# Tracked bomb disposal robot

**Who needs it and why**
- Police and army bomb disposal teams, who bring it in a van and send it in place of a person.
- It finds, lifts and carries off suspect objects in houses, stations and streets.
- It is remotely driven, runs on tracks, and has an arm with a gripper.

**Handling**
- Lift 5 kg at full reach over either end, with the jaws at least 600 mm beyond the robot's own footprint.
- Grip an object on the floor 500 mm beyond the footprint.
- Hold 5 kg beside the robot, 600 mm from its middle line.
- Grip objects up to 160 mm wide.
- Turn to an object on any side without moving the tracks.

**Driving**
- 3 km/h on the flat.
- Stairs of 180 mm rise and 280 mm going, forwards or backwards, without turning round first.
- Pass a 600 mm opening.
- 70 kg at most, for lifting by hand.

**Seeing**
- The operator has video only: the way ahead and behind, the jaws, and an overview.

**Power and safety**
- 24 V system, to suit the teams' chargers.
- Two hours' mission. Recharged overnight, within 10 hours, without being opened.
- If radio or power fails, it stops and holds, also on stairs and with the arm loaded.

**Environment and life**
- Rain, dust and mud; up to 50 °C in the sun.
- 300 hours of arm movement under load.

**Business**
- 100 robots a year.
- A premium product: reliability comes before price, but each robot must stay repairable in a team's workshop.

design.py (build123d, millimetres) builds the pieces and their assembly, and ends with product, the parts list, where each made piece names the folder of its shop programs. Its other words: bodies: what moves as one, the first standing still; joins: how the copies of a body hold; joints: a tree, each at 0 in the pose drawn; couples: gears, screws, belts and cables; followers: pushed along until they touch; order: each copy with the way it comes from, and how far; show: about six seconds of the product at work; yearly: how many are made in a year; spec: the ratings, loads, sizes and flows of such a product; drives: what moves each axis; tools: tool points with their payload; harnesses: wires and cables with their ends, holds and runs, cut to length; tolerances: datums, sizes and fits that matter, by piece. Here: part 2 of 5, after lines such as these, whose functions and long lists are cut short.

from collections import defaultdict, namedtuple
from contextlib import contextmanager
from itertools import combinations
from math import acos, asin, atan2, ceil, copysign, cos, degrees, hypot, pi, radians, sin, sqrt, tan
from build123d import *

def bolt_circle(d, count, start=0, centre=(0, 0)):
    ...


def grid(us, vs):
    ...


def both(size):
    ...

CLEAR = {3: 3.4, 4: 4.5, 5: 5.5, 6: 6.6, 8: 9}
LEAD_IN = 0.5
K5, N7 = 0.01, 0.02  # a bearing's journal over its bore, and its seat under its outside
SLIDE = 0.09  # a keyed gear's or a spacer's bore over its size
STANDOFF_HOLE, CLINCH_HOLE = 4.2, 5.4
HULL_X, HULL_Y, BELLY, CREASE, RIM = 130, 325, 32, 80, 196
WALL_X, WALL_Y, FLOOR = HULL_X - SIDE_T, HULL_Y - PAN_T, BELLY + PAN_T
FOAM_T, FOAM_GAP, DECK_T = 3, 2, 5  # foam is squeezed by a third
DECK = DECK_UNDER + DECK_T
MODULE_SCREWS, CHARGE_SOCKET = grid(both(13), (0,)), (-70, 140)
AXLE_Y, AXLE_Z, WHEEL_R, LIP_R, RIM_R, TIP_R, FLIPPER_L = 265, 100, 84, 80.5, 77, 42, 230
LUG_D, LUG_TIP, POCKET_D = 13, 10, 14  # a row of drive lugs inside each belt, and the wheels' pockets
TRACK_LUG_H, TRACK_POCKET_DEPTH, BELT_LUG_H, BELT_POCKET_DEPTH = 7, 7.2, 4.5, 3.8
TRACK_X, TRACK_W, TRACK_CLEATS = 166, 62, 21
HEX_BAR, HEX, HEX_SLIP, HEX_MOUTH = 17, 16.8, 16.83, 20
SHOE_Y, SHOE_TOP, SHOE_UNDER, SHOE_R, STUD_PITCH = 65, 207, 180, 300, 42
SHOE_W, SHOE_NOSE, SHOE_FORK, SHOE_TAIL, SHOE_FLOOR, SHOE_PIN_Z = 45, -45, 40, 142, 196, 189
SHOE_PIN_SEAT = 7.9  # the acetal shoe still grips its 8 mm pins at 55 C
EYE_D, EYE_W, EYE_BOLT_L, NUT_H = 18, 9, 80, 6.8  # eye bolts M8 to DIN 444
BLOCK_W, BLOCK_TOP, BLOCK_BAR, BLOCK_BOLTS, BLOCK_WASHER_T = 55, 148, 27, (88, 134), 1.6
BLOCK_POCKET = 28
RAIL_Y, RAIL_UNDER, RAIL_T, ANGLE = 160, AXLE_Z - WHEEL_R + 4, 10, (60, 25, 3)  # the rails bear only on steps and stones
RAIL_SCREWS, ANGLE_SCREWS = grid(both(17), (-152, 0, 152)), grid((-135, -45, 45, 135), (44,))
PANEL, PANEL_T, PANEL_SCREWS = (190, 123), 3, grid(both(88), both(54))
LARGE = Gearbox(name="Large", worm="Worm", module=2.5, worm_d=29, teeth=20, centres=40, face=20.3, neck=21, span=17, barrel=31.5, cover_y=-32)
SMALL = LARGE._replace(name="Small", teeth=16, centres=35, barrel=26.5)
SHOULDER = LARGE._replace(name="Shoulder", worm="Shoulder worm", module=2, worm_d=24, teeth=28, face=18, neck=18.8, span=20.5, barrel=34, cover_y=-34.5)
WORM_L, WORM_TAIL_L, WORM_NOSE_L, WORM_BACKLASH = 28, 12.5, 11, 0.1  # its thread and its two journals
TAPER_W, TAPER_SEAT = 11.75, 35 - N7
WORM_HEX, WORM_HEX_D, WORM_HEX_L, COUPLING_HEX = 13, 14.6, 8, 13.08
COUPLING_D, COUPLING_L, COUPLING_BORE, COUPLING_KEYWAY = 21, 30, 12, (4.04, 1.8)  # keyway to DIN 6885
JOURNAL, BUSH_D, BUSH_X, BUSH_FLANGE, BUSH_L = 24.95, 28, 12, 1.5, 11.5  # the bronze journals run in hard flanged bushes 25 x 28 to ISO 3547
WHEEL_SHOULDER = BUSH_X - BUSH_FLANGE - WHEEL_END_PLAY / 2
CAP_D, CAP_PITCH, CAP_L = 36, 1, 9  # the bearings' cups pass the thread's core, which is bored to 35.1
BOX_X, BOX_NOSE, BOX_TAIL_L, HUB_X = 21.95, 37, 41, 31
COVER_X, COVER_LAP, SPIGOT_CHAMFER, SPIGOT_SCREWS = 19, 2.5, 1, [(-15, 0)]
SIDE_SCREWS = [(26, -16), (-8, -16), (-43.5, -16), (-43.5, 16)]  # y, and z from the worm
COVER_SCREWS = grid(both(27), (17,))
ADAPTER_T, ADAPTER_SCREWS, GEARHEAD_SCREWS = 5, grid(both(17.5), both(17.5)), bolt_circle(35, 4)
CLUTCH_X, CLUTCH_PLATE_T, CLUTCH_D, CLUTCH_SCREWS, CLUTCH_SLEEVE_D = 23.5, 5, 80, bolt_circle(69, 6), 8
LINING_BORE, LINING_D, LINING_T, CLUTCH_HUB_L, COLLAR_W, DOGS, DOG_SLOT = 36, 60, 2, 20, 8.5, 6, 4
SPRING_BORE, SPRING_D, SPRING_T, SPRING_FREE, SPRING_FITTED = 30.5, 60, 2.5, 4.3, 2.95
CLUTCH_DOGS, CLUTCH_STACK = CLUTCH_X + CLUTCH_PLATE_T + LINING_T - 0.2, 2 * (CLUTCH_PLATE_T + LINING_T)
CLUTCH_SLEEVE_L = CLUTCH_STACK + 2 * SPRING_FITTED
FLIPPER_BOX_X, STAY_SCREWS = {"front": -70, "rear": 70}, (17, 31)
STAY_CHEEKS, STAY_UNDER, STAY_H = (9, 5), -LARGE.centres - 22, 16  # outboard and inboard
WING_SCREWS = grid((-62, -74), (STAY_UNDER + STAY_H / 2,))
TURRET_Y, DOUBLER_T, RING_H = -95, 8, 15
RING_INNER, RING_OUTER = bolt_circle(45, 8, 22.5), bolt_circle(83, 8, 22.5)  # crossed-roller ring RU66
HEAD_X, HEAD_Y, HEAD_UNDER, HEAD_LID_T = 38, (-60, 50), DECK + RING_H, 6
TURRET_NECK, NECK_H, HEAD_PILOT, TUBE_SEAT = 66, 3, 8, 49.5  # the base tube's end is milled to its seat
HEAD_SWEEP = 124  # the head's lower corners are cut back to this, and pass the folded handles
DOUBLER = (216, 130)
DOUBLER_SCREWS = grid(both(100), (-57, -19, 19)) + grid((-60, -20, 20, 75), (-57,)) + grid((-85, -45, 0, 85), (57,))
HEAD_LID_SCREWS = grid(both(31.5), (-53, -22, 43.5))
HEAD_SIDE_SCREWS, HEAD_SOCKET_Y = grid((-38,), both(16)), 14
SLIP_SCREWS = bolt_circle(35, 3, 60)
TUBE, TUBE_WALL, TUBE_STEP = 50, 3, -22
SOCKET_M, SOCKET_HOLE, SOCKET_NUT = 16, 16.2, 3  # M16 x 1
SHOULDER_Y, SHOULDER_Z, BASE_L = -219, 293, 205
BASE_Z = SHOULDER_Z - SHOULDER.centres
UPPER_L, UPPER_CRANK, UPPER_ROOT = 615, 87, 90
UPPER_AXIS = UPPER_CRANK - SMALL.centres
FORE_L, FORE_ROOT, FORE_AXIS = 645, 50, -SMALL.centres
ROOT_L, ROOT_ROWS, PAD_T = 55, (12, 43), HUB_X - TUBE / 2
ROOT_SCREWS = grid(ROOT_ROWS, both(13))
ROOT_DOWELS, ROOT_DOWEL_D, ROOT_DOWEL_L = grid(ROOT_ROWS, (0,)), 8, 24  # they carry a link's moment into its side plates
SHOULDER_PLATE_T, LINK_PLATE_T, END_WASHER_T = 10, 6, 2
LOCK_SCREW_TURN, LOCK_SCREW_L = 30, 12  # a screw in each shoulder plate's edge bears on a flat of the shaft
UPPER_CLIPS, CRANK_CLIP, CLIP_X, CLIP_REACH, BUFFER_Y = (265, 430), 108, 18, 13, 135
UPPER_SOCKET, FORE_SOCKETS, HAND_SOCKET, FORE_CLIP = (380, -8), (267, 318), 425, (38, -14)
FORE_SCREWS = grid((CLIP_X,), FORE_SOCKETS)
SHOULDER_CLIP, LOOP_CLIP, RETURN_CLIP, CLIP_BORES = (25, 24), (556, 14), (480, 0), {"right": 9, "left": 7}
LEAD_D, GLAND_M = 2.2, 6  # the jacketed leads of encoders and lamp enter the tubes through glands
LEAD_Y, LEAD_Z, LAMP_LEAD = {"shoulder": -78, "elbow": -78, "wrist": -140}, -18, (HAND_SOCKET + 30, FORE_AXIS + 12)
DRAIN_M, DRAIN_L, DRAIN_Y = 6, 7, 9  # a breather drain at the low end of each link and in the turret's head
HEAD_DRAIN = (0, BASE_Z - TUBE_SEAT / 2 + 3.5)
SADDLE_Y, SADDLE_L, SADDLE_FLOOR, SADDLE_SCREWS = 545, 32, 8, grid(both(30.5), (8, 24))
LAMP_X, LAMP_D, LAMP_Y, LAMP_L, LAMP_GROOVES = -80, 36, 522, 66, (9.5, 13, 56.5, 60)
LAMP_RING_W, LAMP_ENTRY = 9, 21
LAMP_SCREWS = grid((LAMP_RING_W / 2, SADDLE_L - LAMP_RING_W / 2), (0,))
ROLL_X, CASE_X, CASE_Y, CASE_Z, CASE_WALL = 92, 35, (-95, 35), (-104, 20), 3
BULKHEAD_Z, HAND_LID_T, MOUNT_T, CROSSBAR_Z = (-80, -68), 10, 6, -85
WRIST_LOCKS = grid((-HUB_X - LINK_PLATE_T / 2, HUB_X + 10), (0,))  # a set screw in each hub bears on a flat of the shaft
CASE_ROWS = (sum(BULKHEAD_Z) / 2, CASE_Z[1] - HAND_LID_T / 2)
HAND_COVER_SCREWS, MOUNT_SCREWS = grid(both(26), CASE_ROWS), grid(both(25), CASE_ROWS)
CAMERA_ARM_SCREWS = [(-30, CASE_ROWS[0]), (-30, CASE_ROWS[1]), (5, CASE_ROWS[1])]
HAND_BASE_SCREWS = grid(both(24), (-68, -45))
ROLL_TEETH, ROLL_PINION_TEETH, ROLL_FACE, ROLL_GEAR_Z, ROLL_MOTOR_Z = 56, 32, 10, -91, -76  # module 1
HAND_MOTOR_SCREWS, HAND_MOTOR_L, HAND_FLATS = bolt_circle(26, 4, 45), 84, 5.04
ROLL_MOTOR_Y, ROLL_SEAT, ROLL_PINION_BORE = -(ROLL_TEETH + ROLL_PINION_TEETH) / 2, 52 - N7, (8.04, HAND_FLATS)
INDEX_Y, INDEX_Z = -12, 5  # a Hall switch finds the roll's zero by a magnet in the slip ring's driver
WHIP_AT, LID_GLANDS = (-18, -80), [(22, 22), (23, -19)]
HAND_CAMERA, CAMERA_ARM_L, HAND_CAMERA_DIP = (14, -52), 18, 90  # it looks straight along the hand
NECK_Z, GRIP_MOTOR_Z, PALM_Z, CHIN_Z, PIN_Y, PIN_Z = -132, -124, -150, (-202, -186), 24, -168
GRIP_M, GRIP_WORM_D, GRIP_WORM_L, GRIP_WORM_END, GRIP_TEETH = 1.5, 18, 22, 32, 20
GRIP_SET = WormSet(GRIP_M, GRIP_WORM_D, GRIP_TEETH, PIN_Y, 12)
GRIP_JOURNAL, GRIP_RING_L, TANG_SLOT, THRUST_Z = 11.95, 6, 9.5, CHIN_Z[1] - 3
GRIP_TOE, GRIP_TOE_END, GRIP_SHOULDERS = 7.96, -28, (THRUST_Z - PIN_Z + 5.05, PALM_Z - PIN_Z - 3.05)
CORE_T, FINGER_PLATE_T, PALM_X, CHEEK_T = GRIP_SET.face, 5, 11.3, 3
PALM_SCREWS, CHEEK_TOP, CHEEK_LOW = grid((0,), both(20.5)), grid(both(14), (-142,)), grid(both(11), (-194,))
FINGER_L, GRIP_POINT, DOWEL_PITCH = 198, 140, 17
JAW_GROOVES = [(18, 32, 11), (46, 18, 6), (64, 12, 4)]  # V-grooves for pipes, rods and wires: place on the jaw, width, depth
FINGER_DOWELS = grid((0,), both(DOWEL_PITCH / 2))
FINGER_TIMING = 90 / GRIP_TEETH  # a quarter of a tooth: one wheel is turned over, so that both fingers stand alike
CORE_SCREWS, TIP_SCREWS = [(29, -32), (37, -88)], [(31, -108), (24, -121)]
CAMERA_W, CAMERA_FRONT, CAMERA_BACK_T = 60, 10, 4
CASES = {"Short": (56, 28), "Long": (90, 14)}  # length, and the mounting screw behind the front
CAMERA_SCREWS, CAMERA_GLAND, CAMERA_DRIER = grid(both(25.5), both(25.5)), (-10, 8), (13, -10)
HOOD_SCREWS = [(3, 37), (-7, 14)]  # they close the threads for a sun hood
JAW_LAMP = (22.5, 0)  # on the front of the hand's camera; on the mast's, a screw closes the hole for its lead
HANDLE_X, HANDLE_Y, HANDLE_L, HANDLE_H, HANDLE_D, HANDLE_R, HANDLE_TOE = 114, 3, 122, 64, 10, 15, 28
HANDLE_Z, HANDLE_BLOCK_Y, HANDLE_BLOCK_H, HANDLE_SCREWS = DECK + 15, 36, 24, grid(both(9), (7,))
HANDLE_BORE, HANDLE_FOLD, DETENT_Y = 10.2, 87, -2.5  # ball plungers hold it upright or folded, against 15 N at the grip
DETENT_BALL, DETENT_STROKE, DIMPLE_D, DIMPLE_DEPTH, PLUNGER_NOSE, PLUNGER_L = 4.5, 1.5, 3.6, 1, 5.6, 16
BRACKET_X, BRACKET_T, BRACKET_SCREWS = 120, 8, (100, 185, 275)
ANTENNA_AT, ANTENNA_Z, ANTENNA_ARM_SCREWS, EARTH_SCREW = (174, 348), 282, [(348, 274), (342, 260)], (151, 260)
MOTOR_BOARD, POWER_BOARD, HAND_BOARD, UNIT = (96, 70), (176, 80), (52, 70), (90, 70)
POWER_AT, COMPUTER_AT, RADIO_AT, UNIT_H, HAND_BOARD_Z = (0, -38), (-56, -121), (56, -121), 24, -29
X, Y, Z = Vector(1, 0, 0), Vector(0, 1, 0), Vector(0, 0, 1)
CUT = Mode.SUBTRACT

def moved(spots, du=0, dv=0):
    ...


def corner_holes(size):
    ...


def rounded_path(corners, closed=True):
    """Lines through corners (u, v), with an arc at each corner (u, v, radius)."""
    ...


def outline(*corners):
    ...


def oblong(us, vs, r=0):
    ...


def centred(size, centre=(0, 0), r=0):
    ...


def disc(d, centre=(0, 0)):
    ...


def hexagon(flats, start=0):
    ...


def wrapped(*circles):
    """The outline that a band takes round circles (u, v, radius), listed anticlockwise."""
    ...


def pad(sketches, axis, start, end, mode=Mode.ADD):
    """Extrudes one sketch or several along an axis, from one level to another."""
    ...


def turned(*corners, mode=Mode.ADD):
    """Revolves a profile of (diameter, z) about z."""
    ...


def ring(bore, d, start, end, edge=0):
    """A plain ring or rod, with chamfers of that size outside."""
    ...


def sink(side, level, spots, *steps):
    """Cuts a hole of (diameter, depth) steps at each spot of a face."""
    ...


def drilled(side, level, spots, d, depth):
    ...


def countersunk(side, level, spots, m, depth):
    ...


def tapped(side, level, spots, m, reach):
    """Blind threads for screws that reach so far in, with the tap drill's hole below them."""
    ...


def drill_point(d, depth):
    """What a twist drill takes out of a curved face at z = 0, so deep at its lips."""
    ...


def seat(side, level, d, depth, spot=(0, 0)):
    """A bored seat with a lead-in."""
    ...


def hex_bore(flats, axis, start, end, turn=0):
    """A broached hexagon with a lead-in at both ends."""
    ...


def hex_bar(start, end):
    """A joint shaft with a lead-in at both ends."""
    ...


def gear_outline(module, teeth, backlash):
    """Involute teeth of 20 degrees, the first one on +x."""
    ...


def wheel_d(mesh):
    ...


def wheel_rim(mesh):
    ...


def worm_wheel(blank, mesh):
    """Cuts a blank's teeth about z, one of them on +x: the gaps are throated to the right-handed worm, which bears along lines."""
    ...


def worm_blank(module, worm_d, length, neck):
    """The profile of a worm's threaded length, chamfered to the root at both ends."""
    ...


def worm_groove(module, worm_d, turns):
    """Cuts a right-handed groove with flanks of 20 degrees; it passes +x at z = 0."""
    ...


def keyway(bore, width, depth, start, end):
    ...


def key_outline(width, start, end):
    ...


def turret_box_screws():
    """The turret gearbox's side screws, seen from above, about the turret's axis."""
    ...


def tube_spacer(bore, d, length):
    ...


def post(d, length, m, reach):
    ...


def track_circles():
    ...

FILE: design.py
def make_rail_angle():
    wide, high, wall = ANGLE
    with BuildPart() as angle:
        pad(outline((0, 0), (wide, 0), (wide, wall), (wall, wall), (wall, high), (0, high)), "y", -RAIL_Y, RAIL_Y)
        drilled("+x", wall, moved(ANGLE_SCREWS, 0, -RAIL_UNDER - RAIL_T), CLEAR[4], wall)
        drilled("+z", wall, moved(RAIL_SCREWS, TRACK_X - HULL_X), CLEAR[4], wall)
    return angle.part


def make_slide_rail():
    end = RAIL_Y + 20
    with BuildPart() as rail:
        pad(oblong(both(TRACK_W / 2 - 2), both(end), 3), "z", 0, RAIL_T)
        pad(oblong(both(LUG_D / 2 + 1), both(end)), "z", 0, TRACK_LUG_H + 0.5, CUT)
        drilled("+z", RAIL_T, RAIL_SCREWS, 4, RAIL_T)
    return rail.part


def make_tension_block():
    under, foot = BLOCK_TOP - BLOCK_BAR, BLOCK_BOLTS[0] - 11
    half = [(11, foot, 4), (7.5, under, 6.5), (31, under, 2), (31, BLOCK_TOP, 2)]
    pockets = [centred((21, 21), (y, under + BLOCK_BAR / 2), 4.5) for y in both(17.5)] + [oblong(both(5), (BLOCK_BOLTS[0] + 7, under + 1), 4.5)]
    with BuildPart() as block:
        pad(outline(*half, *[(-y, *rest) for y, *rest in half[::-1]]), "x", 0, BLOCK_W)
        pad(pockets, "x", 0, BLOCK_POCKET, CUT)  # the hull's wall closes them
        drilled("+x", BLOCK_W, grid((0,), BLOCK_BOLTS), CLEAR[6], BLOCK_W)
        drilled("+z", BLOCK_TOP, grid((TRACK_X - HULL_X,), both(STUD_PITCH / 2)), CLEAR[8], BLOCK_BAR)
    return block.part


def make_tension_shoe():  # its back follows the track's two spans; the lugs pass in a groove, and between the tines of its tail
    half, pins = SHOE_W / 2, grid(both(STUD_PITCH / 2), (SHOE_PIN_Z,))
    track = wrapped(*[(y - SHOE_Y, z, r) for y, z, r in track_circles()])
    with BuildPart() as shoe:
        pad(outline((SHOE_NOSE, SHOE_TOP), (SHOE_NOSE, SHOE_FLOOR - 4, 3), (-32, SHOE_UNDER, 8), (SHOE_FORK, SHOE_UNDER),
                    (SHOE_TAIL, SHOE_UNDER + 2, 2), (SHOE_TAIL, SHOE_TOP + 5)), "x", -half, half)
        pad(track, "x", -half, half, Mode.INTERSECT)
        ends = [shoe.edges().filter_by(Axis.X).group_by(Axis.Y)[k].sort_by(Axis.Z)[-1] for k in (0, -1)]
        fillet(ends, 7)
        pad(oblong(both(LUG_D / 2 + 1), (SHOE_NOSE, SHOE_TAIL)), "z", SHOE_FLOOR, SHOE_TOP, CUT)
        pad(oblong(both(LUG_D / 2 + 1), (SHOE_FORK, SHOE_TAIL + 10), 5.5), "z", SHOE_UNDER, SHOE_FLOOR, CUT)
        pad([centred((EYE_W + 0.3, EYE_D + 7), (0, y), 3.5) for y, _ in pins], "z", SHOE_UNDER, SHOE_FLOOR, CUT)
        drilled("+x", half, pins, SHOE_PIN_SEAT, SHOE_W)
    return shoe.part


def make_side_panel():
    with BuildPart() as panel:
        pad(centred(PANEL, r=3), "z", 0, PANEL_T)
        countersunk("+z", PANEL_T, PANEL_SCREWS, 4, PANEL_T)
    return panel.part


def make_battery_pad():  # presses the pack onto its O-ring
    with BuildPart() as cushion:
        pad(centred((160, 100), r=3), "z", 0, FOAM_T)
    return cushion.part


# ---------------------------------------------------------------- worm gearboxes

def wheel_room(box):
    return wheel_d(box) + 1


def box_tail(box):
    return -box.span - BOX_TAIL_L


def cap_thread(box):
    return BOX_NOSE - box.span - TAPER_W + 1.75


def cover_skirt(box):
    return -wheel_room(box) / 2 - COVER_LAP


def top_screws(box):
    return grid(both(11), (box.cover_y - 5, -50))


def barrel_faces(box):
    """Front, top and back of the barrel, where screws hold the cover's spigot"""
    return ("+y", box.barrel), ("+z", box.barrel), ("-y", -box.barrel)


def gear_housing(box):
    worm, inner_end, tail, room = (0, -box.centres), -box.span - TAPER_W, box_tail(box), wheel_room(box)
    under, top, skirt = -box.centres - BOX_X, -box.centres + BOX_X, cover_skirt(box)
    with BuildPart() as housing:
        pad([outline((tail, under, 1), (BOX_NOSE, under), (BOX_NOSE, top), (tail, top, 1)), barrel(box, top)], "x", -BOX_X, BOX_X)
        pad(outline((box.cover_y, skirt, 5), (40, skirt), (40, 40), (box.cover_y, 40)), "x", -BOX_X, -COVER_X, CUT)
        sink("-x", -COVER_X, [(0, 0)], (room + 1, 0), (room, LEAD_IN), (room, COVER_X + BUSH_X), (BUSH_D, COVER_X + BUSH_X), (BUSH_D, COVER_X + BOX_X))
        sink("+y", BOX_NOSE, [worm], (CAP_D, 0), (CAP_D, cap_thread(box)), (TAPER_SEAT, cap_thread(box)),  # then the seats of two 30202 bearings
             (TAPER_SEAT, BOX_NOSE - inner_end), (27, BOX_NOSE - inner_end), (27, BOX_NOSE - tail))
        for side, level in (("+x", BOX_X), ("-x", -BOX_X)):
            tapped(side, level, moved(SIDE_SCREWS, *worm), 4, 7)
        for side, level in barrel_faces(box):
            countersunk(side, level, SPIGOT_SCREWS, 3, 4)
        tapped("+z", top, top_screws(box), 4, 5)
        tapped("-x", -COVER_X, moved(COVER_SCREWS, *worm), 3, 5)
        tapped("-y", tail, moved(ADAPTER_SCREWS, *worm), 3, 5)
    return housing.part


def barrel(box, foot):
    """The round-topped part of a gear housing that stands out of the link."""
    r = box.barrel
    return outline((-r, foot - 1), (r, foot - 1), (r, r, r), (-r, r, r))


def make_large_housing():
    return gear_housing(LARGE)


def make_small_housing():
    return gear_housing(SMALL)


def make_shoulder_housing():
    return gear_housing(SHOULDER)


def gear_cover(box):
    top, skirt = -box.centres + BOX_X, cover_skirt(box) + 0.2
    r, tail = box.barrel, box.cover_y + 0.5
    heel = [(-r, top, 2), (tail, top)] if tail < -r else []
    with BuildPart() as cover:
        pad(outline((tail, skirt, 5), (BOX_NOSE, skirt), (BOX_NOSE, top), (r, top, 2), (r, r, r), (-r, r, r), *heel), "x", -BOX_X, -COVER_X)
        pad(disc(wheel_room(box) - 0.04), "x", -COVER_X, -BUSH_X)
        chamfer(cover.edges().group_by(Axis.X)[-1], SPIGOT_CHAMFER)
        seat("+x", -BUSH_X, BUSH_D, BOX_X - BUSH_X)
        drilled("-x", -BOX_X, [(0, 0)], 32, 1.2)  # centres the encoder
        for side, level in barrel_faces(box):
            tapped(side, copysign(wheel_room(box) / 2, level), SPIGOT_SCREWS, 3, 5)
        countersunk("-x", -BOX_X, moved(COVER_SCREWS, 0, -box.centres), 3, BOX_X - COVER_X)
    return cover.part


def make_large_cover():
    return gear_cover(LARGE)


def make_small_cover():
    return gear_cover(SMALL)


def make_shoulder_cover():
    return gear_cover(SHOULDER)


def wheel_hub(start, end):
    d, shoulder = JOURNAL, WHEEL_SHOULDER
    turned((0, start), (d - 1, start), (d, start + LEAD_IN), (d, -shoulder), (36, -shoulder), (36, shoulder),
           (d, shoulder), (d, end - LEAD_IN), (d - 1, end), (0, end))


def joint_wheel_blank(box):
    with BuildPart() as wheel:
        wheel_rim(box)
        wheel_hub(-HUB_X, HUB_X)
        hex_bore(HEX_SLIP, "z", -HUB_X, HUB_X)
    return wheel.part


def make_large_wheel():
    return worm_wheel(joint_wheel_blank(LARGE), LARGE)


def make_small_wheel():
    return worm_wheel(joint_wheel_blank(SMALL), SMALL)


def make_shoulder_wheel():
    return worm_wheel(joint_wheel_blank(SHOULDER), SHOULDER)


def clutch_wheel_blank():  # runs free on the flipper shaft and drives the clutch disc by six dogs
    with BuildPart() as wheel:
        wheel_rim(LARGE)
        wheel_hub(COLLAR_W - HUB_X, CLUTCH_DOGS + CLUTCH_PLATE_T)
        drilled("-z", -HUB_X, [(0, 0)], 19.6, 70)
        pad([Rot(0, 0, 360 * k / DOGS) * oblong((8, 15), both(DOG_SLOT / 2)) for k in range(DOGS)], "z", CLUTCH_DOGS, CLUTCH_DOGS + CLUTCH_PLATE_T, CUT)
    return wheel.part


def make_clutch_wheel():
    return worm_wheel(clutch_wheel_blank(), LARGE)


def make_encoder_collar():  # on the flipper shaft, so that the encoder reads true after the clutch has slipped
    with BuildPart() as collar:
        ring(0, 25, 0, COLLAR_W, 0.3)
        hex_bore(HEX_SLIP, "z", 0, COLLAR_W)
    return collar.part


def worm_shaft(box):
    d, end, step_at = 15 + K5, box.span + WORM_NOSE_L, -box.span - WORM_TAIL_L
    tail, start = WORM_HEX_D, step_at - WORM_HEX_L
    with BuildPart() as worm:
        turned((0, start), (tail - 1, start), (tail, start + LEAD_IN), (tail, step_at), (d, step_at), (d, -box.span),
               (box.neck, -box.span), *worm_blank(box.module, box.worm_d, WORM_L, box.neck),
               (box.neck, box.span), (d, box.span), (d, end - LEAD_IN), (d - 1, end), (0, end))
        pad(disc(20) - hexagon(WORM_HEX, 30), "z", start, step_at, CUT)
        worm_groove(box.module, box.worm_d, 3)
    return worm.part


def make_worm():
    return worm_shaft(LARGE)


def make_shoulder_worm():
    return worm_shaft(SHOULDER)


def make_worm_coupling():  # bonded on the worm's hexagon; the gearmotor's keyed shaft slides into it
    with BuildPart() as sleeve:
        ring(0, COUPLING_D, 0, COUPLING_L, LEAD_IN)
        seat("-z", 0, COUPLING_BORE, COUPLING_L)
        keyway(COUPLING_BORE, *COUPLING_KEYWAY, 0, COUPLING_L)
        pad(hexagon(COUPLING_HEX, 30), "z", COUPLING_L - WORM_HEX_L - LEAD_IN, COUPLING_L, CUT)
    return sleeve.part


def make_worm_cap():  # M36 x 1: sets the play of the worm's bearings
    with BuildPart() as cap:
        turned((0, 5), (27, 5), (27, 0), (CAP_D - 1.2, 0), (CAP_D, 0.6), (CAP_D, CAP_L - 1), (CAP_D - 2, CAP_L), (0, CAP_L))
        pad(centred((40, 2.5)), "z", CAP_L - 1.5, CAP_L, CUT)
    return cap.part


def make_motor_adapter():
    with BuildPart() as adapter:
        pad(centred((43.4, 43.4), r=2), "z", 0, ADAPTER_T)
        drilled("+z", ADAPTER_T, [(0, 0)], 22.2, ADAPTER_T)
        countersunk("+z", ADAPTER_T, GEARHEAD_SCREWS, 3, ADAPTER_T)
        drilled("+z", ADAPTER_T, ADAPTER_SCREWS, CLEAR[3], ADAPTER_T)
    return adapter.part


def make_clutch_ring():
    with BuildPart() as plate:
        ring(LINING_BORE, CLUTCH_D, 0, CLUTCH_PLATE_T)
        drilled("+z", CLUTCH_PLATE_T, CLUTCH_SCREWS, 5, CLUTCH_PLATE_T)
    return plate.part


def make_clutch_disc():  # hardened and ground, with a fillet on each side of each tab's root
    half = DOG_SLOT / 2 - 0.03
    with BuildPart() as plate:
        ring(29, LINING_D, 0, CLUTCH_PLATE_T)
        tab = outline((10, -half), (15, -half), (15, half), (10, half))
        pad([Rot(0, 0, 360 * k / DOGS) * tab for k in range(DOGS)], "z", 0, CLUTCH_PLATE_T)
        fillet([edge for edge in plate.edges().filter_by(Axis.Z) if 14 < hypot(edge.center().X, edge.center().Y) < 15], 1.7)
    return plate.part


def make_clutch_hub():  # its boss guides the springs, and the sleeves slide in its flange
    boss = SPRING_BORE - 0.5
    with BuildPart() as hub:
        turned((0, 0), (CLUTCH_D, 0), (CLUTCH_D, CLUTCH_PLATE_T), (boss, CLUTCH_PLATE_T), (boss, CLUTCH_HUB_L - LEAD_IN),
               (boss - 1, CLUTCH_HUB_L), (0, CLUTCH_HUB_L))
        hex_bore(HEX_SLIP, "z", 0, CLUTCH_HUB_L)
        drilled("+z", CLUTCH_PLATE_T, CLUTCH_SCREWS, CLUTCH_SLEEVE_D + 0.2, CLUTCH_PLATE_T)
    return hub.part


def make_clutch_sleeve():  # the six are faced as a set, to the length at which the clutch slips at its setting
    return tube_spacer(5.2, CLUTCH_SLEEVE_D, CLUTCH_SLEEVE_L)


def make_pressure_ring():
    with BuildPart() as plate:
        ring(SPRING_D - 4, CLUTCH_D, 0, CLUTCH_PLATE_T)
        drilled("+z", CLUTCH_PLATE_T, CLUTCH_SCREWS, CLEAR[5], CLUTCH_PLATE_T)
    return plate.part


def stay_cheeks():
    """(side, level, screws) of a stay's outboard and inboard cheek."""
    spots = moved(SIDE_SCREWS, 0, -LARGE.centres)
    return ("-x", -BOX_X - STAY_CHEEKS[0], spots[:3]), ("+x", BOX_X + STAY_CHEEKS[1], spots[:2])


def make_gearbox_stay():  # a flipper gearbox's torque becomes two forces, 125 apart, in the planes of end wall and side wall
    wall, side_wall, jaw = WALL_Y - AXLE_Y, -WALL_X - FLIPPER_BOX_X["front"], BOX_X + 0.05
    outer, inner = [level for _, level, _ in stay_cheeks()]
    with BuildPart() as stay:
        pad(outline((side_wall, -80), (side_wall + 18, -80, 3), (-jaw, -66, 3), (-jaw, 46, 8.5), (jaw, 46, 8.5), (jaw, -15), (inner, -15),
                    (inner, wall, 3), (outer, wall, 3), (outer, -56, 6.5), (side_wall, -56)), "z", STAY_UNDER, STAY_UNDER + STAY_H)
        pad(oblong(both(8), (46, wall)), "z", STAY_UNDER + STAY_H, -10)
        for side, level, spots in stay_cheeks():
            countersunk(side, level, spots, 4, abs(level) - BOX_X)
        drilled("+y", wall, [(0, -z) for z in STAY_SCREWS], 5, 11)
        tapped("-x", side_wall, WING_SCREWS, 5, 11)
    return stay.part


# ---------------------------------------------------------------- turret

def make_deck_doubler():  # bonded and screwed under the deck, it leads the arm's moment from the turret ring to the side walls
    with BuildPart() as doubler:
        pad(centred(DOUBLER, r=6), "z", 0, DOUBLER_T)
        pad([disc(68), oblong((-62, 0), both(7), 5)], "z", 0, DOUBLER_T, CUT)  # the slot lets the encoder's lead out
        drilled("+z", DOUBLER_T, turret_box_screws(), 5, DOUBLER_T)
        drilled("+z", DOUBLER_T, RING_OUTER + DOUBLER_SCREWS, 4, DOUBLER_T)
    return doubler.part


def make_slip_ring_plate():
    posts = turret_box_screws()[:2]
    with BuildPart() as plate:
        pad(wrapped((0, 0, 24), *[(*spot, 7) for spot in posts]), "z", 0, 4)
        drilled("+z", 4, [(0, 0)], 25.5, 4)
        drilled("+z", 4, SLIP_SCREWS, 3, 4)
        drilled("+z", 4, posts, CLEAR[4], 4)
    return plate.part


def make_turret_head():
    floor, top, tube_end, inside = BASE_Z - TUBE_SEAT / 2, BASE_Z + TUBE_SEAT / 2, SHOULDER_Y + BASE_L, HEAD_X - TUBE_WALL
    with BuildPart() as head:
        pad(oblong(both(HEAD_X), HEAD_Y, 5), "z", HEAD_UNDER + NECK_H, top)
        turned((0, HEAD_UNDER), (HEAD_SWEEP, HEAD_UNDER), (HEAD_SWEEP, floor - 1), (150, floor - 1), (150, top), (0, top), mode=Mode.INTERSECT)
        pad(disc(TURRET_NECK), "z", HEAD_UNDER + 0.5, HEAD_UNDER + NECK_H)  # a greased O-ring round it runs on the outer ring
        pad(disc(57), "z", HEAD_UNDER, HEAD_UNDER + 0.5)  # bears on the inner ring only
        pad(disc(34.96), "z", HEAD_UNDER - HEAD_PILOT, HEAD_UNDER)  # pilot in the ring's bore
        half = [(TUBE_SEAT / 2 + 0.05, HEAD_Y[0] - 1), (TUBE_SEAT / 2 + 0.05, tube_end), (inside, tube_end + 10, 10), (inside, 29, 10), (19, 45, 10)]
        pad(outline(*half, *[(-x, *rest) for x, *rest in half[::-1]]), "z", floor, top, CUT)
        pad(hexagon(HEX_SLIP), "z", HEAD_UNDER - HEAD_PILOT, floor, CUT)
        drilled("+y", HEAD_Y[1], [HEAD_DRAIN], DRAIN_M, DRAIN_L)
        countersunk("+z", floor, RING_INNER, 4, floor - HEAD_UNDER)
        tapped("+z", top, HEAD_LID_SCREWS, 5, 10)
        for side, level in (("+x", HEAD_X), ("-x", -HEAD_X)):
            drilled(side, level, moved(HEAD_SIDE_SCREWS, 0, BASE_Z), 4, 14)  # the screws' tips peg the base tube
            drilled(side, level, [(HEAD_SOCKET_Y, BASE_Z)], SOCKET_HOLE, TUBE_WALL)
    return head.part


def make_turret_lid():
    with BuildPart() as lid:
        pad(oblong(both(HEAD_X), HEAD_Y, 5), "z", 0, HEAD_LID_T)
        drilled("+z", HEAD_LID_T, HEAD_LID_SCREWS, CLEAR[5], HEAD_LID_T)
    return lid.part


# ---------------------------------------------------------------- arm

def arm_tube(joint, box, length):
    """A square tube about a gearbox's worm, from so far behind the joint to the cap, stepped for the barrel."""
    worm, half, step_y = (0, -box.centres), TUBE / 2, max(-box.barrel - 2.3, box.cover_y + 0.2)
    pad(centred((TUBE, TUBE), worm, 2), "y", -length, BOX_NOSE)
    pad(centred((TUBE - 2 * TUBE_WALL,) * 2, worm), "y", -length, BOX_NOSE, CUT)
    pad(oblong((step_y, 40), (TUBE_STEP, 0)), "x", -half, half, CUT)
    drilled("+x", half, moved(SIDE_SCREWS, *worm), CLEAR[4], TUBE)
    drilled("+z", half - box.centres, top_screws(box), CLEAR[4], TUBE_WALL)
    drilled("-x", -half, moved([(LEAD_Y[joint], LEAD_Z)], *worm), GLAND_M, TUBE_WALL)


def make_base_tube():
    with BuildPart() as tube:
        arm_tube("shoulder", SHOULDER, BASE_L)
        skin = centred((TUBE + 2,) * 2, (0, -SHOULDER.centres)) - centred((TUBE_SEAT,) * 2, (0, -SHOULDER.centres))
        pad(skin, "y", -BASE_L, SHOULDER_Y - HEAD_Y[0] + 1, CUT)
        drilled("+x", TUBE / 2, [(SHOULDER_Y - y, z - SHOULDER.centres) for y, z in HEAD_SIDE_SCREWS], 4.1, TUBE)
    return tube.part


def make_upper_arm_tube():
    top = TUBE / 2 - SMALL.centres
    with BuildPart() as tube:
        arm_tube("elbow", SMALL, UPPER_L - UPPER_ROOT)
        drilled("-z", top - TUBE, [(0, UPPER_ROOT + DRAIN_Y - UPPER_L)], CLEAR[DRAIN_M], TUBE_WALL)
        drilled("+x", TUBE / 2, moved(ROOT_SCREWS, UPPER_ROOT - UPPER_L, -SMALL.centres), CLEAR[6], TUBE)
        drilled("+x", TUBE / 2, moved(ROOT_DOWELS, UPPER_ROOT - UPPER_L, -SMALL.centres), ROOT_DOWEL_D, TUBE)
        drilled("+z", top, moved(grid(both(CLIP_X), UPPER_CLIPS), 0, -UPPER_L), 3, TUBE_WALL)
        drilled("+z", top, [(0, BUFFER_Y - UPPER_L)], CLEAR[4], TUBE_WALL)
        drilled("-x", -TUBE / 2, moved([UPPER_SOCKET], -UPPER_L, -SMALL.centres), SOCKET_M, TUBE_WALL)
        drilled("-x", -TUBE / 2, moved([LOOP_CLIP, RETURN_CLIP], -UPPER_L, -SMALL.centres), 3, TUBE_WALL)
    return tube.part


def make_forearm_tube():
    with BuildPart() as tube:
        arm_tube("wrist", SMALL, FORE_L - FORE_ROOT)
        drilled("-z", FORE_AXIS - TUBE / 2, [(0, FORE_ROOT + DRAIN_Y - FORE_L)], CLEAR[DRAIN_M], TUBE_WALL)
        drilled("+x", TUBE / 2, moved(ROOT_SCREWS, FORE_ROOT - FORE_L, FORE_AXIS), CLEAR[6], TUBE)
        drilled("+x", TUBE / 2, moved(ROOT_DOWELS, FORE_ROOT - FORE_L, FORE_AXIS), ROOT_DOWEL_D, TUBE)
        drilled("+x", TUBE / 2, [(y - FORE_L, FORE_AXIS) for y in FORE_SOCKETS], SOCKET_M, TUBE_WALL)
        drilled("-x", -TUBE / 2, [(HAND_SOCKET - FORE_L, FORE_AXIS)], SOCKET_M, TUBE_WALL)
        drilled("+z", FORE_AXIS + TUBE / 2, moved(FORE_SCREWS, 0, -FORE_L), 3, TUBE_WALL)
        drilled("-x", -TUBE / 2, moved([LAMP_LEAD], -FORE_L), GLAND_M, TUBE_WALL)
    return tube.part


def make_root_block():  # laid in sealant, it closes a link's root and takes the side plates' screws
    with BuildPart() as block:
        pad(centred((2 * BOX_X,) * 2), "y", 0, ROOT_L)
        chamfer(block.edges().group_by(Axis.Y)[-1], LEAD_IN)
        pad(centred((20, 36), r=8.5), "y", 4, ROOT_L, CUT)
        drilled("+x", BOX_X, ROOT_SCREWS, 6, 2 * BOX_X)
        drilled("+x", BOX_X, ROOT_DOWELS, ROOT_DOWEL_D, 2 * BOX_X)
        drilled("+z", BOX_X, [(0, BUFFER_Y - UPPER_ROOT)], 4, 5)
        drilled("-z", -BOX_X, [(0, DRAIN_Y)], DRAIN_M, 5)
    return block.part


def make_link_pad():
    with BuildPart() as spacer:
        pad(oblong((0, ROOT_L), both(23), 2), "x", 0, PAD_T)
        drilled("+x", PAD_T, ROOT_SCREWS, CLEAR[6], PAD_T)
        drilled("+x", PAD_T, ROOT_DOWELS, ROOT_DOWEL_D, PAD_T)
    return spacer.part

def make_shoulder_plate():
    low, high, end = UPPER_AXIS - TUBE / 2, UPPER_AXIS + TUBE / 2, UPPER_ROOT + ROOT_L
    with BuildPart() as plate:
        pad(outline((-28, 4, 18), (-5, -27, 18), (UPPER_ROOT - 8, low, 30), (end, low, 4), (end, high, 4), (UPPER_ROOT - 8, high, 15)),
            "x", 0, SHOULDER_PLATE_T)
        pad(hexagon(HEX_SLIP, 30), "x", 0, SHOULDER_PLATE_T, CUT)
        drilled("+x", SHOULDER_PLATE_T, moved(ROOT_SCREWS, UPPER_ROOT, UPPER_AXIS), CLEAR[6], SHOULDER_PLATE_T)
        drilled("+x", SHOULDER_PLATE_T, moved(ROOT_DOWELS, UPPER_ROOT, UPPER_AXIS), ROOT_DOWEL_D, SHOULDER_PLATE_T)
        drilled("+x", SHOULDER_PLATE_T, [SHOULDER_CLIP], 3, SHOULDER_PLATE_T)
        tapped("+z", high, [(SHOULDER_PLATE_T / 2, CRANK_CLIP)], 3, 4)
        extrude(Plane(Rot(LOCK_SCREW_TURN, 0, 0)) * disc(5, (SHOULDER_PLATE_T / 2, 0)), amount=25, mode=CUT)
    return plate.part


def make_elbow_plate():
    low, high, end = FORE_AXIS - 23, FORE_AXIS + 23, FORE_ROOT + ROOT_L
    with BuildPart() as plate:
        pad(outline((-18, 18, 10), (-18, -16, 10), (FORE_ROOT - 4, low, 12), (end, low, 4), (end, high, 4), (FORE_ROOT, high, 15), (16, 18, 10)),
            "x", 0, LINK_PLATE_T)
        pad(hexagon(HEX_SLIP, 30), "x", 0, LINK_PLATE_T, CUT)
        drilled("+x", LINK_PLATE_T, moved(ROOT_SCREWS, FORE_ROOT, FORE_AXIS), CLEAR[6], LINK_PLATE_T)
        drilled("+x", LINK_PLATE_T, moved(ROOT_DOWELS, FORE_ROOT, FORE_AXIS), ROOT_DOWEL_D, LINK_PLATE_T)
        drilled("+x", LINK_PLATE_T, [FORE_CLIP], 3, LINK_PLATE_T)
    return plate.part


def hex_shaft(span, sunk=0.2):
    """A shaft whose ends lie so far inside its plates, for its end screws to draw these together."""
    half = span / 2 - sunk
    with BuildPart() as shaft:
        hex_bar(-half, half)
        tapped("+z", half, [(0, 0)], 6, 14)
        tapped("-z", -half, [(0, 0)], 6, 14)
    return shaft.part


def make_shoulder_shaft():
    return hex_shaft(2 * (HUB_X + SHOULDER_PLATE_T))


def make_elbow_shaft():
    return hex_shaft(2 * (HUB_X + LINK_PLATE_T))


def hollow_shaft_length():
    return HUB_X + LINK_PLATE_T + ROLL_X - CASE_X


def make_hollow_shaft():  # turret and wrist: the wires pass through it
    with BuildPart() as shaft:
        hex_bar(0, hollow_shaft_length())
        sink("-z", 0, [(0, 0)], (12, 0), (12, 11), (10.5, 11), (10.5, hollow_shaft_length()))  # M12 x 1.5 for a gland
    return shaft.part


def make_end_washer():
    with BuildPart() as washer:
        ring(CLEAR[6], 25, 0, END_WASHER_T)
    return washer.part


def make_saddle():  # carries lamp and camera; its origin is on the forearm's middle line
    half, under = TUBE / 2 + 0.05, -TUBE / 2 - SADDLE_FLOOR
    with BuildPart() as saddle:
        pad(outline((36, under, 2), (36, TUBE / 2 - 0.3), (-36, TUBE / 2 - 0.3), (-36, 10, 6), (LAMP_X + 24, 10, 6), (LAMP_X + 12, 22, 14),
                    (LAMP_X - 12, 22, 14), (LAMP_X - 22, 12, 6), (LAMP_X - 32, 12, 2), (LAMP_X - 32, -12, 2), (LAMP_X - 22, -12, 6),
                    (LAMP_X - 12, -22, 14), (LAMP_X + 12, -22, 14), (LAMP_X + 24, -10, 6), (-36, -10, 6), (-36, under, 2)), "y", 0, SADDLE_L)
        pad(oblong(both(half), (-TUBE / 2, TUBE)), "y", 0, SADDLE_L, CUT)
        seat("-y", 0, LAMP_D + 0.04, SADDLE_L, (LAMP_X, 0))
        pad(oblong((LAMP_X - 40, -42), (LAMP_RING_W, SADDLE_L - LAMP_RING_W), 6.5), "z", -TUBE / 2, TUBE / 2, CUT)  # leaves two rings
        drilled("-x", LAMP_X - 32, LAMP_SCREWS, 5, 16)
        tapped("+z", TUBE / 2 - 0.3, SADDLE_SCREWS, 4, 8)
        countersunk("+z", -TUBE / 2, [(0, 10)], 6, SADDLE_FLOOR)
    return saddle.part


def make_saddle_cap():
    with BuildPart() as cap:
        pad(oblong(both(36), (0, SADDLE_L), 2), "z", 0, 8)
        drilled("+z", 8, SADDLE_SCREWS, CLEAR[4], 8)
    return cap.part


def make_lamp_body():
    with BuildPart() as body:
        turned((26, 0), (30.08, 0), (31.08, LEAD_IN), (31.08, 8), (LAMP_D, 8), (LAMP_D, LAMP_L - 2), (LAMP_D - 4, LAMP_L), (0, LAMP_L),
               (0, LAMP_L - 4), (20, LAMP_L - 4), (20, 12), (26, 12))
        for z in LAMP_GROOVES:
            turned((LAMP_D - 4, z), (LAMP_D, z), (LAMP_D, z + 2), (LAMP_D - 4, z + 2), mode=CUT)
        drilled("+x", LAMP_D / 2, [(0, LAMP_ENTRY)], 3, 9)  # the lead is potted in this hole
    return body.part


def make_lamp_bezel():
    with BuildPart() as bezel:
        turned((22, -2), (22, -3), (25, -4.5), (LAMP_D - 2, -4.5), (LAMP_D, -3.5), (LAMP_D, 8), (32, 8), (31, 8 - LEAD_IN), (31, -2))
    return bezel.part


def make_round_window():
    with BuildPart() as window:
        pad(disc(30), "z", 0, 2)
    return window.part


def camera_case(length, mount, hood=()):
    """The camera looks along -z; the thick wall, at -y, takes the mounting screw."""
    half = CAMERA_W / 2
    with BuildPart() as case:
        pad(centred((CAMERA_W, CAMERA_W), r=4), "z", 0, length)
        pad(oblong(both(half - 3), (8 - half, half - 3), 15), "z", CAMERA_FRONT, length, CUT)
        sink("-z", 0, [(0, 0)], (30.4, 0), (30.4, 2.5), (20, 2.5), (20, CAMERA_FRONT))
        tapped("+z", length, CAMERA_SCREWS, 3, 6)
        drilled("-z", 2.5, MODULE_SCREWS, 3, CAMERA_FRONT - 2.5)
        drilled("-y", -half, [(0, mount)], 6, 8)
        if hood:
            drilled("+x", half, hood, 3, 4)
            drilled("-z", 0, [JAW_LAMP], 5, CAMERA_FRONT)
    return case.part


def make_short_camera_case():
    return camera_case(*CASES["Short"], HOOD_SCREWS)


def make_long_camera_case():
    return camera_case(*CASES["Long"])


def make_camera_back():
    with BuildPart() as back:
        pad(centred((CAMERA_W, CAMERA_W), r=4), "z", 0, CAMERA_BACK_T)
        drilled("+z", CAMERA_BACK_T, CAMERA_SCREWS, CLEAR[3], CAMERA_BACK_T)
        drilled("+z", CAMERA_BACK_T, [CAMERA_GLAND, CAMERA_DRIER], 8, CAMERA_BACK_T)
    return back.part


# ---------------------------------------------------------------- hand

def case_inside(play=0.05):
    inset = CASE_WALL + play
    return oblong(both(CASE_X - inset), (CASE_Y[0] + inset, CASE_Y[1] - inset), 2)


def make_hand_case():
    with BuildPart() as case:
        pad(oblong(both(CASE_X), CASE_Y, 2 + CASE_WALL), "z", *CASE_Z)
        pad(case_inside(0), "z", *CASE_Z, CUT)
        pad(centred((57, 75), (0, HAND_BOARD_Z), 4.5), "y", CASE_Y[0], CASE_Y[0] + CASE_WALL, CUT)
        drilled("-y", CASE_Y[0], HAND_COVER_SCREWS, CLEAR[4], CASE_WALL)
        drilled("-x", -CASE_X, MOUNT_SCREWS, CLEAR[4], CASE_WALL)
        drilled("-x", -CASE_X, [(0, 0)], 13, CASE_WALL)
        drilled("+x", CASE_X, CAMERA_ARM_SCREWS, CLEAR[4], CASE_WALL)
    return case.part


def make_hand_cover():
    with BuildPart() as cover:
        pad(oblong(both(CASE_X - 3), (CASE_Z[0] + 1, CASE_Z[1] + 0.5), 2), "y", -2, 0)
        drilled("-y", -2, HAND_COVER_SCREWS, CLEAR[4], 2)
        drilled("-y", -2, moved(corner_holes(HAND_BOARD), 0, HAND_BOARD_Z), STANDOFF_HOLE, 2)
    return cover.part


def make_hand_base():  # holds the lower 6808 bearing and the roll gears
    under, top, motor = CASE_Z[0], BULKHEAD_Z[0], (0, ROLL_MOTOR_Y)
    with BuildPart() as base:
        pad(case_inside(), "z", under, top)
        pad([disc(60), disc(37, motor)], "z", ROLL_GEAR_Z - 2, top, CUT)
        pad([disc(26, motor), oblong(both(17), (-88, -67), 6)], "z", under + 3, top, CUT)
        seat("-z", under, ROLL_SEAT, 7)
        drilled("-z", under, [(0, 0)], 48, 12)
        tapped("+z", top, HAND_BASE_SCREWS, 4, 8)
    return base.part


def case_threads(row):
    """The threads that the case's screws find in the edge of the bulkhead or the lid."""
    inside = CASE_X - CASE_WALL - 0.05
    tapped("-y", CASE_Y[0] + CASE_WALL + 0.05, [s for s in HAND_COVER_SCREWS if s[1] == row], 4, 7)
    tapped("-x", -inside, [s for s in MOUNT_SCREWS if s[1] == row], 4, 7)
    tapped("+x", inside, [s for s in CAMERA_ARM_SCREWS if s[1] == row], 4, 8)


def make_hand_bulkhead():  # holds the upper 6808 bearing and the roll motor
    under, top = BULKHEAD_Z
    with BuildPart() as bulkhead:
        pad(case_inside(), "z", under, top)
        seat("+z", top, ROLL_SEAT, 7)
        drilled("+z", top, [(0, 0)], 48, top - under)
        sink("+z", top, [(0, ROLL_MOTOR_Y)], (32.4, 0), (32.4, top - ROLL_MOTOR_Z), (16.1, top - ROLL_MOTOR_Z), (16.1, top - under))
        countersunk("-z", under, moved(HAND_MOTOR_SCREWS, 0, ROLL_MOTOR_Y), 3, ROLL_MOTOR_Z - under)
        drilled("+z", top, HAND_BASE_SCREWS, CLEAR[4], top - under)
        pad(oblong(both(17), (-88, -67), 6), "z", under, top, CUT)
        case_threads(CASE_ROWS[0])
    return bulkhead.part


def make_hand_lid():
    top = CASE_Z[1]
    with BuildPart() as lid:
        pad(case_inside(), "z", top - HAND_LID_T, top)
        pad(oblong(both(27), (-72, -42), 6), "z", top - HAND_LID_T, top - 3, CUT)
        drilled("+z", top, [(0, 0)], 13, HAND_LID_T)
        drilled("+z", top, SLIP_SCREWS, 3, HAND_LID_T)
        drilled("+z", top, LID_GLANDS + [WHIP_AT], 8, HAND_LID_T)
        case_threads(CASE_ROWS[1])
    return lid.part


def make_hand_mount():
    with BuildPart() as mount:
        pad(outline((-31, 21, 4), (-31, -80, 4), (0, -102, 14), (31, -80, 4), (31, 21, 4)), "x", -CASE_X - MOUNT_T, -CASE_X)
        pad(disc(32), "x", HUB_X - ROLL_X, -CASE_X - MOUNT_T)
        pad(hexagon(HEX_SLIP, 30), "x", HUB_X - ROLL_X, -CASE_X, CUT)
        drilled("+x", -CASE_X, MOUNT_SCREWS, CLEAR[4], MOUNT_T)
        countersunk("+x", -CASE_X, [(0, CROSSBAR_Z)], 6, MOUNT_T)
        drilled("-y", -16, moved(WRIST_LOCKS[1:], -ROLL_X), 3, 8)
    return mount.part


def make_wrist_plate():
    with BuildPart() as plate:
        pad(wrapped((0, 0, 18), (0, CROSSBAR_Z, 10)), "x", 0, LINK_PLATE_T)
        pad(hexagon(HEX_SLIP, 30), "x", 0, LINK_PLATE_T, CUT)
        drilled("+x", LINK_PLATE_T, [(0, CROSSBAR_Z)], CLEAR[6], LINK_PLATE_T)
        drilled("-y", -18, moved(WRIST_LOCKS[:1], HUB_X + LINK_PLATE_T), 3, 10)
    return plate.part


def make_crossbar():
    return post(14, HUB_X + ROLL_X - CASE_X - MOUNT_T, 6, 10)


def make_camera_arm():
    low, high, far = [(*spot, 5.5) for spot in CAMERA_ARM_SCREWS]
    with BuildPart() as arm:
        pad(wrapped(low, (*HAND_CAMERA, 16), far, high), "x", 0, 5)
        pad(disc(26, HAND_CAMERA), "x", 5, CAMERA_ARM_L)
        drilled("-x", 0, CAMERA_ARM_SCREWS, CLEAR[4], 5)
        countersunk("-x", 0, [HAND_CAMERA], 6, CAMERA_ARM_L)
    return arm.part


def make_roll_spindle():
    d, shoulder, clip = 40 + K5, CASE_Z[0], BULKHEAD_Z[1]
    with BuildPart() as spindle:
        turned((16.1, NECK_Z), (49, NECK_Z), (50, NECK_Z + LEAD_IN), (50, shoulder - 1), (44, shoulder - 1), (44, shoulder), (d, shoulder),
               (d, clip), (37.5, clip), (37.5, clip + 1.85), (d, clip + 1.85),  # groove to DIN 471
               (d, clip + 5.5), (d - 1, clip + 6), (33.4, clip + 6), (32.4, clip + 5.5), (32.4, GRIP_MOTOR_Z), (16.1, GRIP_MOTOR_Z))
        countersunk("-z", NECK_Z, HAND_MOTOR_SCREWS, 3, GRIP_MOTOR_Z - NECK_Z)
        tapped("-z", NECK_Z, PALM_SCREWS, 4, 12)
        pad(key_outline(4, ROLL_GEAR_Z, ROLL_GEAR_Z + ROLL_FACE), "x", 17.5, 30, CUT)
    return spindle.part


def make_roll_spacer():
    with BuildPart() as spacer:
        ring(40 + SLIDE, 44, 0, 6)
    return spacer.part


def make_roll_gear():
    with BuildPart() as gear:
        pad(gear_outline(1, ROLL_TEETH, 0.08), "z", 0, ROLL_FACE)
        seat("-z", 0, 40 + SLIDE, ROLL_FACE)
        keyway(40, 4.04, 1.8, 0, ROLL_FACE)
    return gear.part


def make_roll_pinion():
    with BuildPart() as pinion:
        pad(gear_outline(1, ROLL_PINION_TEETH, 0.08), "z", 0, ROLL_FACE)
        pad(disc(18), "z", ROLL_FACE, 17)
        pad(centred(ROLL_PINION_BORE), "z", 0, 17, CUT)  # takes both flats of the gearmotor's shaft
        drilled("+y", 9, [(0, 13.5)], 4, 7)
    return pinion.part


def make_slip_ring_driver():  # turns the slip ring with the gripper motor's tail
    tail = GRIP_MOTOR_Z + HAND_MOTOR_L
    with BuildPart() as cage:
        turned((32.3, tail - 10), (36, tail - 10), (36, tail + 14), (15, tail + 32), (15, 8), (10.7, 8), (10.7, tail + 31), (32.3, tail + 13))
        pad(centred((16, 18), (0, tail + 12), 4), "y", -20, 20, CUT)
        drilled("-y", -7.5, [(0, INDEX_Z)], 3.2, 1.5)
    return cage.part


def make_palm_block():
    with BuildPart() as block:
        pad(oblong(both(PALM_X), both(27), 1), "z", PALM_Z, NECK_Z)
        seat("-z", PALM_Z, 14, NECK_Z - PALM_Z)
        drilled("+z", NECK_Z, [(0, 0)], 18, 10.5)
        countersunk("-z", PALM_Z, PALM_SCREWS, 4, NECK_Z - PALM_Z)
        drilled("+x", PALM_X, CHEEK_TOP, 4, 2 * PALM_X)
    return block.part


def make_chin_block():
    with BuildPart() as block:
        pad(oblong(both(PALM_X), both(15.5), 1), "z", *CHIN_Z)
        drilled("+z", CHIN_Z[1], [(0, 0)], 16.2, CHIN_Z[1] - THRUST_Z)  # seat of the thrust bearing F8-16M
        drilled("+z", THRUST_Z, [(0, 0)], 10, 9)
        drilled("+x", PALM_X, CHEEK_LOW, 4, 2 * PALM_X)
    return block.part


def make_worm_bush():
    with BuildPart() as bush:
        turned((12.6, 0), (17, 0), (17, 2), (14.03, 2), (14.03, 9.2), (13.43, 9.5), (12, 9.5), (12, 0.3))
    return bush.part


def make_grip_worm():
    d, (foot, shoulder), end = GRIP_JOURNAL, GRIP_SHOULDERS, GRIP_WORM_END
    with BuildPart() as worm:
        turned((0, GRIP_TOE_END), (GRIP_TOE - 1, GRIP_TOE_END), (GRIP_TOE, GRIP_TOE_END + LEAD_IN), (GRIP_TOE, foot), (13.4, foot),
               *worm_blank(GRIP_M, GRIP_WORM_D, GRIP_WORM_L, 13.4),
               (13.4, shoulder), (d, shoulder), (d, end - LEAD_IN), (d - 1, end), (0, end))
        worm_groove(GRIP_M, GRIP_WORM_D, 3)
        pad(centred((20, HAND_FLATS)), "z", end - TANG_SLOT, end, CUT)  # takes the gearmotor's tang
    return worm.part


def make_grip_fork_ring():
    with BuildPart() as hoop:
        ring(12, 17, 0, GRIP_RING_L, 0.3)
    return hoop.part


def make_cheek_plate():
    half = [(17, CHIN_Z[0], 4), (39, PIN_Z - 4, 8), (39, NECK_Z - 5, 4), (26, NECK_Z - 0.5, 4)]
    with BuildPart() as cheek:
        pad(outline(*half, *[(-y, *rest) for y, *rest in half[::-1]]), "x", 0, CHEEK_T)
        drilled("+x", CHEEK_T, CHEEK_TOP + CHEEK_LOW, CLEAR[4], CHEEK_T)
        drilled("+x", CHEEK_T, grid(both(PIN_Y), (PIN_Z,)), 8, CHEEK_T)
    return cheek.part


def make_finger_pin():
    return post(7.96, 2 * (PALM_X + CHEEK_T), 5, 8)


def finger_wheel_blank():
    with BuildPart() as wheel:
        wheel_rim(GRIP_SET)
        drilled("+z", CORE_T / 2, [(0, 0)], 8, CORE_T)
        drilled("+z", CORE_T / 2, bolt_circle(DOWEL_PITCH, 2, 90 + FINGER_TIMING), 4, CORE_T)
    return wheel.part


def make_finger_wheel():
    return worm_wheel(finger_wheel_blank(), GRIP_SET)


def finger_slot():
    return wrapped((35, -48, 3), (38.5, -73, 3))


def make_finger_plate():  # its origin is the finger's pin
    with BuildPart() as plate:
        pad(outline((-19, 2, 12), (3, 21, 14), (49, -30, 70), (49, -100, 60), (30, -132, 2), (12, -124, 2), (28, -94, 50), (28, -48, 45)),
            "x", 0, FINGER_PLATE_T)
        pad(finger_slot(), "x", 0, FINGER_PLATE_T, CUT)
        drilled("+x", FINGER_PLATE_T, [(0, 0)], 8, FINGER_PLATE_T)
        drilled("+x", FINGER_PLATE_T, FINGER_DOWELS, 4, FINGER_PLATE_T)
        drilled("+x", FINGER_PLATE_T, CORE_SCREWS + TIP_SCREWS, CLEAR[4], FINGER_PLATE_T)
    return plate.part


def make_finger_core():
    with BuildPart() as core:
        pad(outline((15, -32, 1), (31, -14, 2), (48, -38, 30), (48, -97, 1), (28, -97, 1), (29.5, -80, 1), (42.5, -80, 4), (39, -41, 4), (24, -42, 1)),
            "x", 0, CORE_T)
        drilled("+x", CORE_T, CORE_SCREWS, 4, CORE_T)
    return core.part


def make_finger_tip():
    half = CORE_T / 2 + FINGER_PLATE_T
    heel, toe = Vector(10, -123.5), Vector(-2, -FINGER_L)
    along, jaw = (toe - heel).normalized(), []
    for middle, width, depth in JAW_GROOVES:
        near, root, far = [heel + along * (middle + s * width / 2) + Z.cross(along) * depth * (s == 0) for s in (-1, 0, 1)]
        jaw += [(near.X, near.Y), (root.X, root.Y, 3.5), (far.X, far.Y)]
    with BuildPart() as tip:
        pad(outline((heel.X, heel.Y), *jaw, (toe.X, toe.Y, 1), (7, -FINGER_L, 2), (32.5, -133.5)), "x", -half, half)
        pad(outline((heel.X, heel.Y), (32.5, -133.5), (41, -105, 3), (26, -99, 3)), "x", -CORE_T / 2, CORE_T / 2)
        drilled("+x", CORE_T / 2, TIP_SCREWS, 4, CORE_T)
    return tip.part


# ---------------------------------------------------------------- deck fittings and electronics

def handle_dimples():
    """Place and depth of the balls' seats. The one for the folded handle faces the grip, and is drilled right through from below."""
    return [(Rot(0, turn - 90, 0) * Pos(0, y, HANDLE_D / 2), depth)
            for turn, depth in ((0, DIMPLE_DEPTH), (HANDLE_FOLD + 180, HANDLE_D + 2)) for y in both(HANDLE_BLOCK_Y - DETENT_Y)]


def make_handle():  # folds inward about its toes
    half, r = HANDLE_L / 2, HANDLE_R
    side = [(half, HANDLE_H, r), (half, 0, r), (half - HANDLE_TOE, 0)]
    path = Plane.YZ * rounded_path([(-y, *rest) for y, *rest in side[::-1]] + side, closed=False)
    with BuildPart() as handle:
        sweep(Plane(path.position_at(0), z_dir=path.tangent_at(0)) * disc(HANDLE_D), path)
        for at, depth in handle_dimples():
            add(at * drill_point(DIMPLE_D, depth), mode=CUT)
    return handle.part


def make_handle_block():  # low enough for the base tube to pass over
    with BuildPart() as block:
        pad(oblong(both(15.5), (-8, 13), 2), "z", 0, HANDLE_BLOCK_H)
        seat("-y", -8, HANDLE_BORE, 11.1, (0, HANDLE_Z - DECK))
        drilled("+x", 15.5, [(DETENT_Y, HANDLE_Z - DECK)], 8, 31)
        countersunk("+z", HANDLE_BLOCK_H, HANDLE_SCREWS, 4, HANDLE_BLOCK_H)
    return block.part


def make_antenna_bracket():
    with BuildPart() as bracket:
        pad(outline((82, DECK), (305, DECK), (305, 228, 8), (360, 258, 6), (360, ANTENNA_Z + 2, 3), (332, ANTENNA_Z + 2, 6), (285, 241, 10),
                    (168, 239, 20), (136, 222, 20), (82, 222, 6)), "x", 0, BRACKET_T)
        pad(oblong((197, 263), (214, 231), 6), "x", 0, BRACKET_T, CUT)
        drilled("-x", 0, ANTENNA_ARM_SCREWS, CLEAR[5], BRACKET_T)
        tapped("-z", DECK, grid((BRACKET_T / 2,), BRACKET_SCREWS), 4, 11)
    return bracket.part
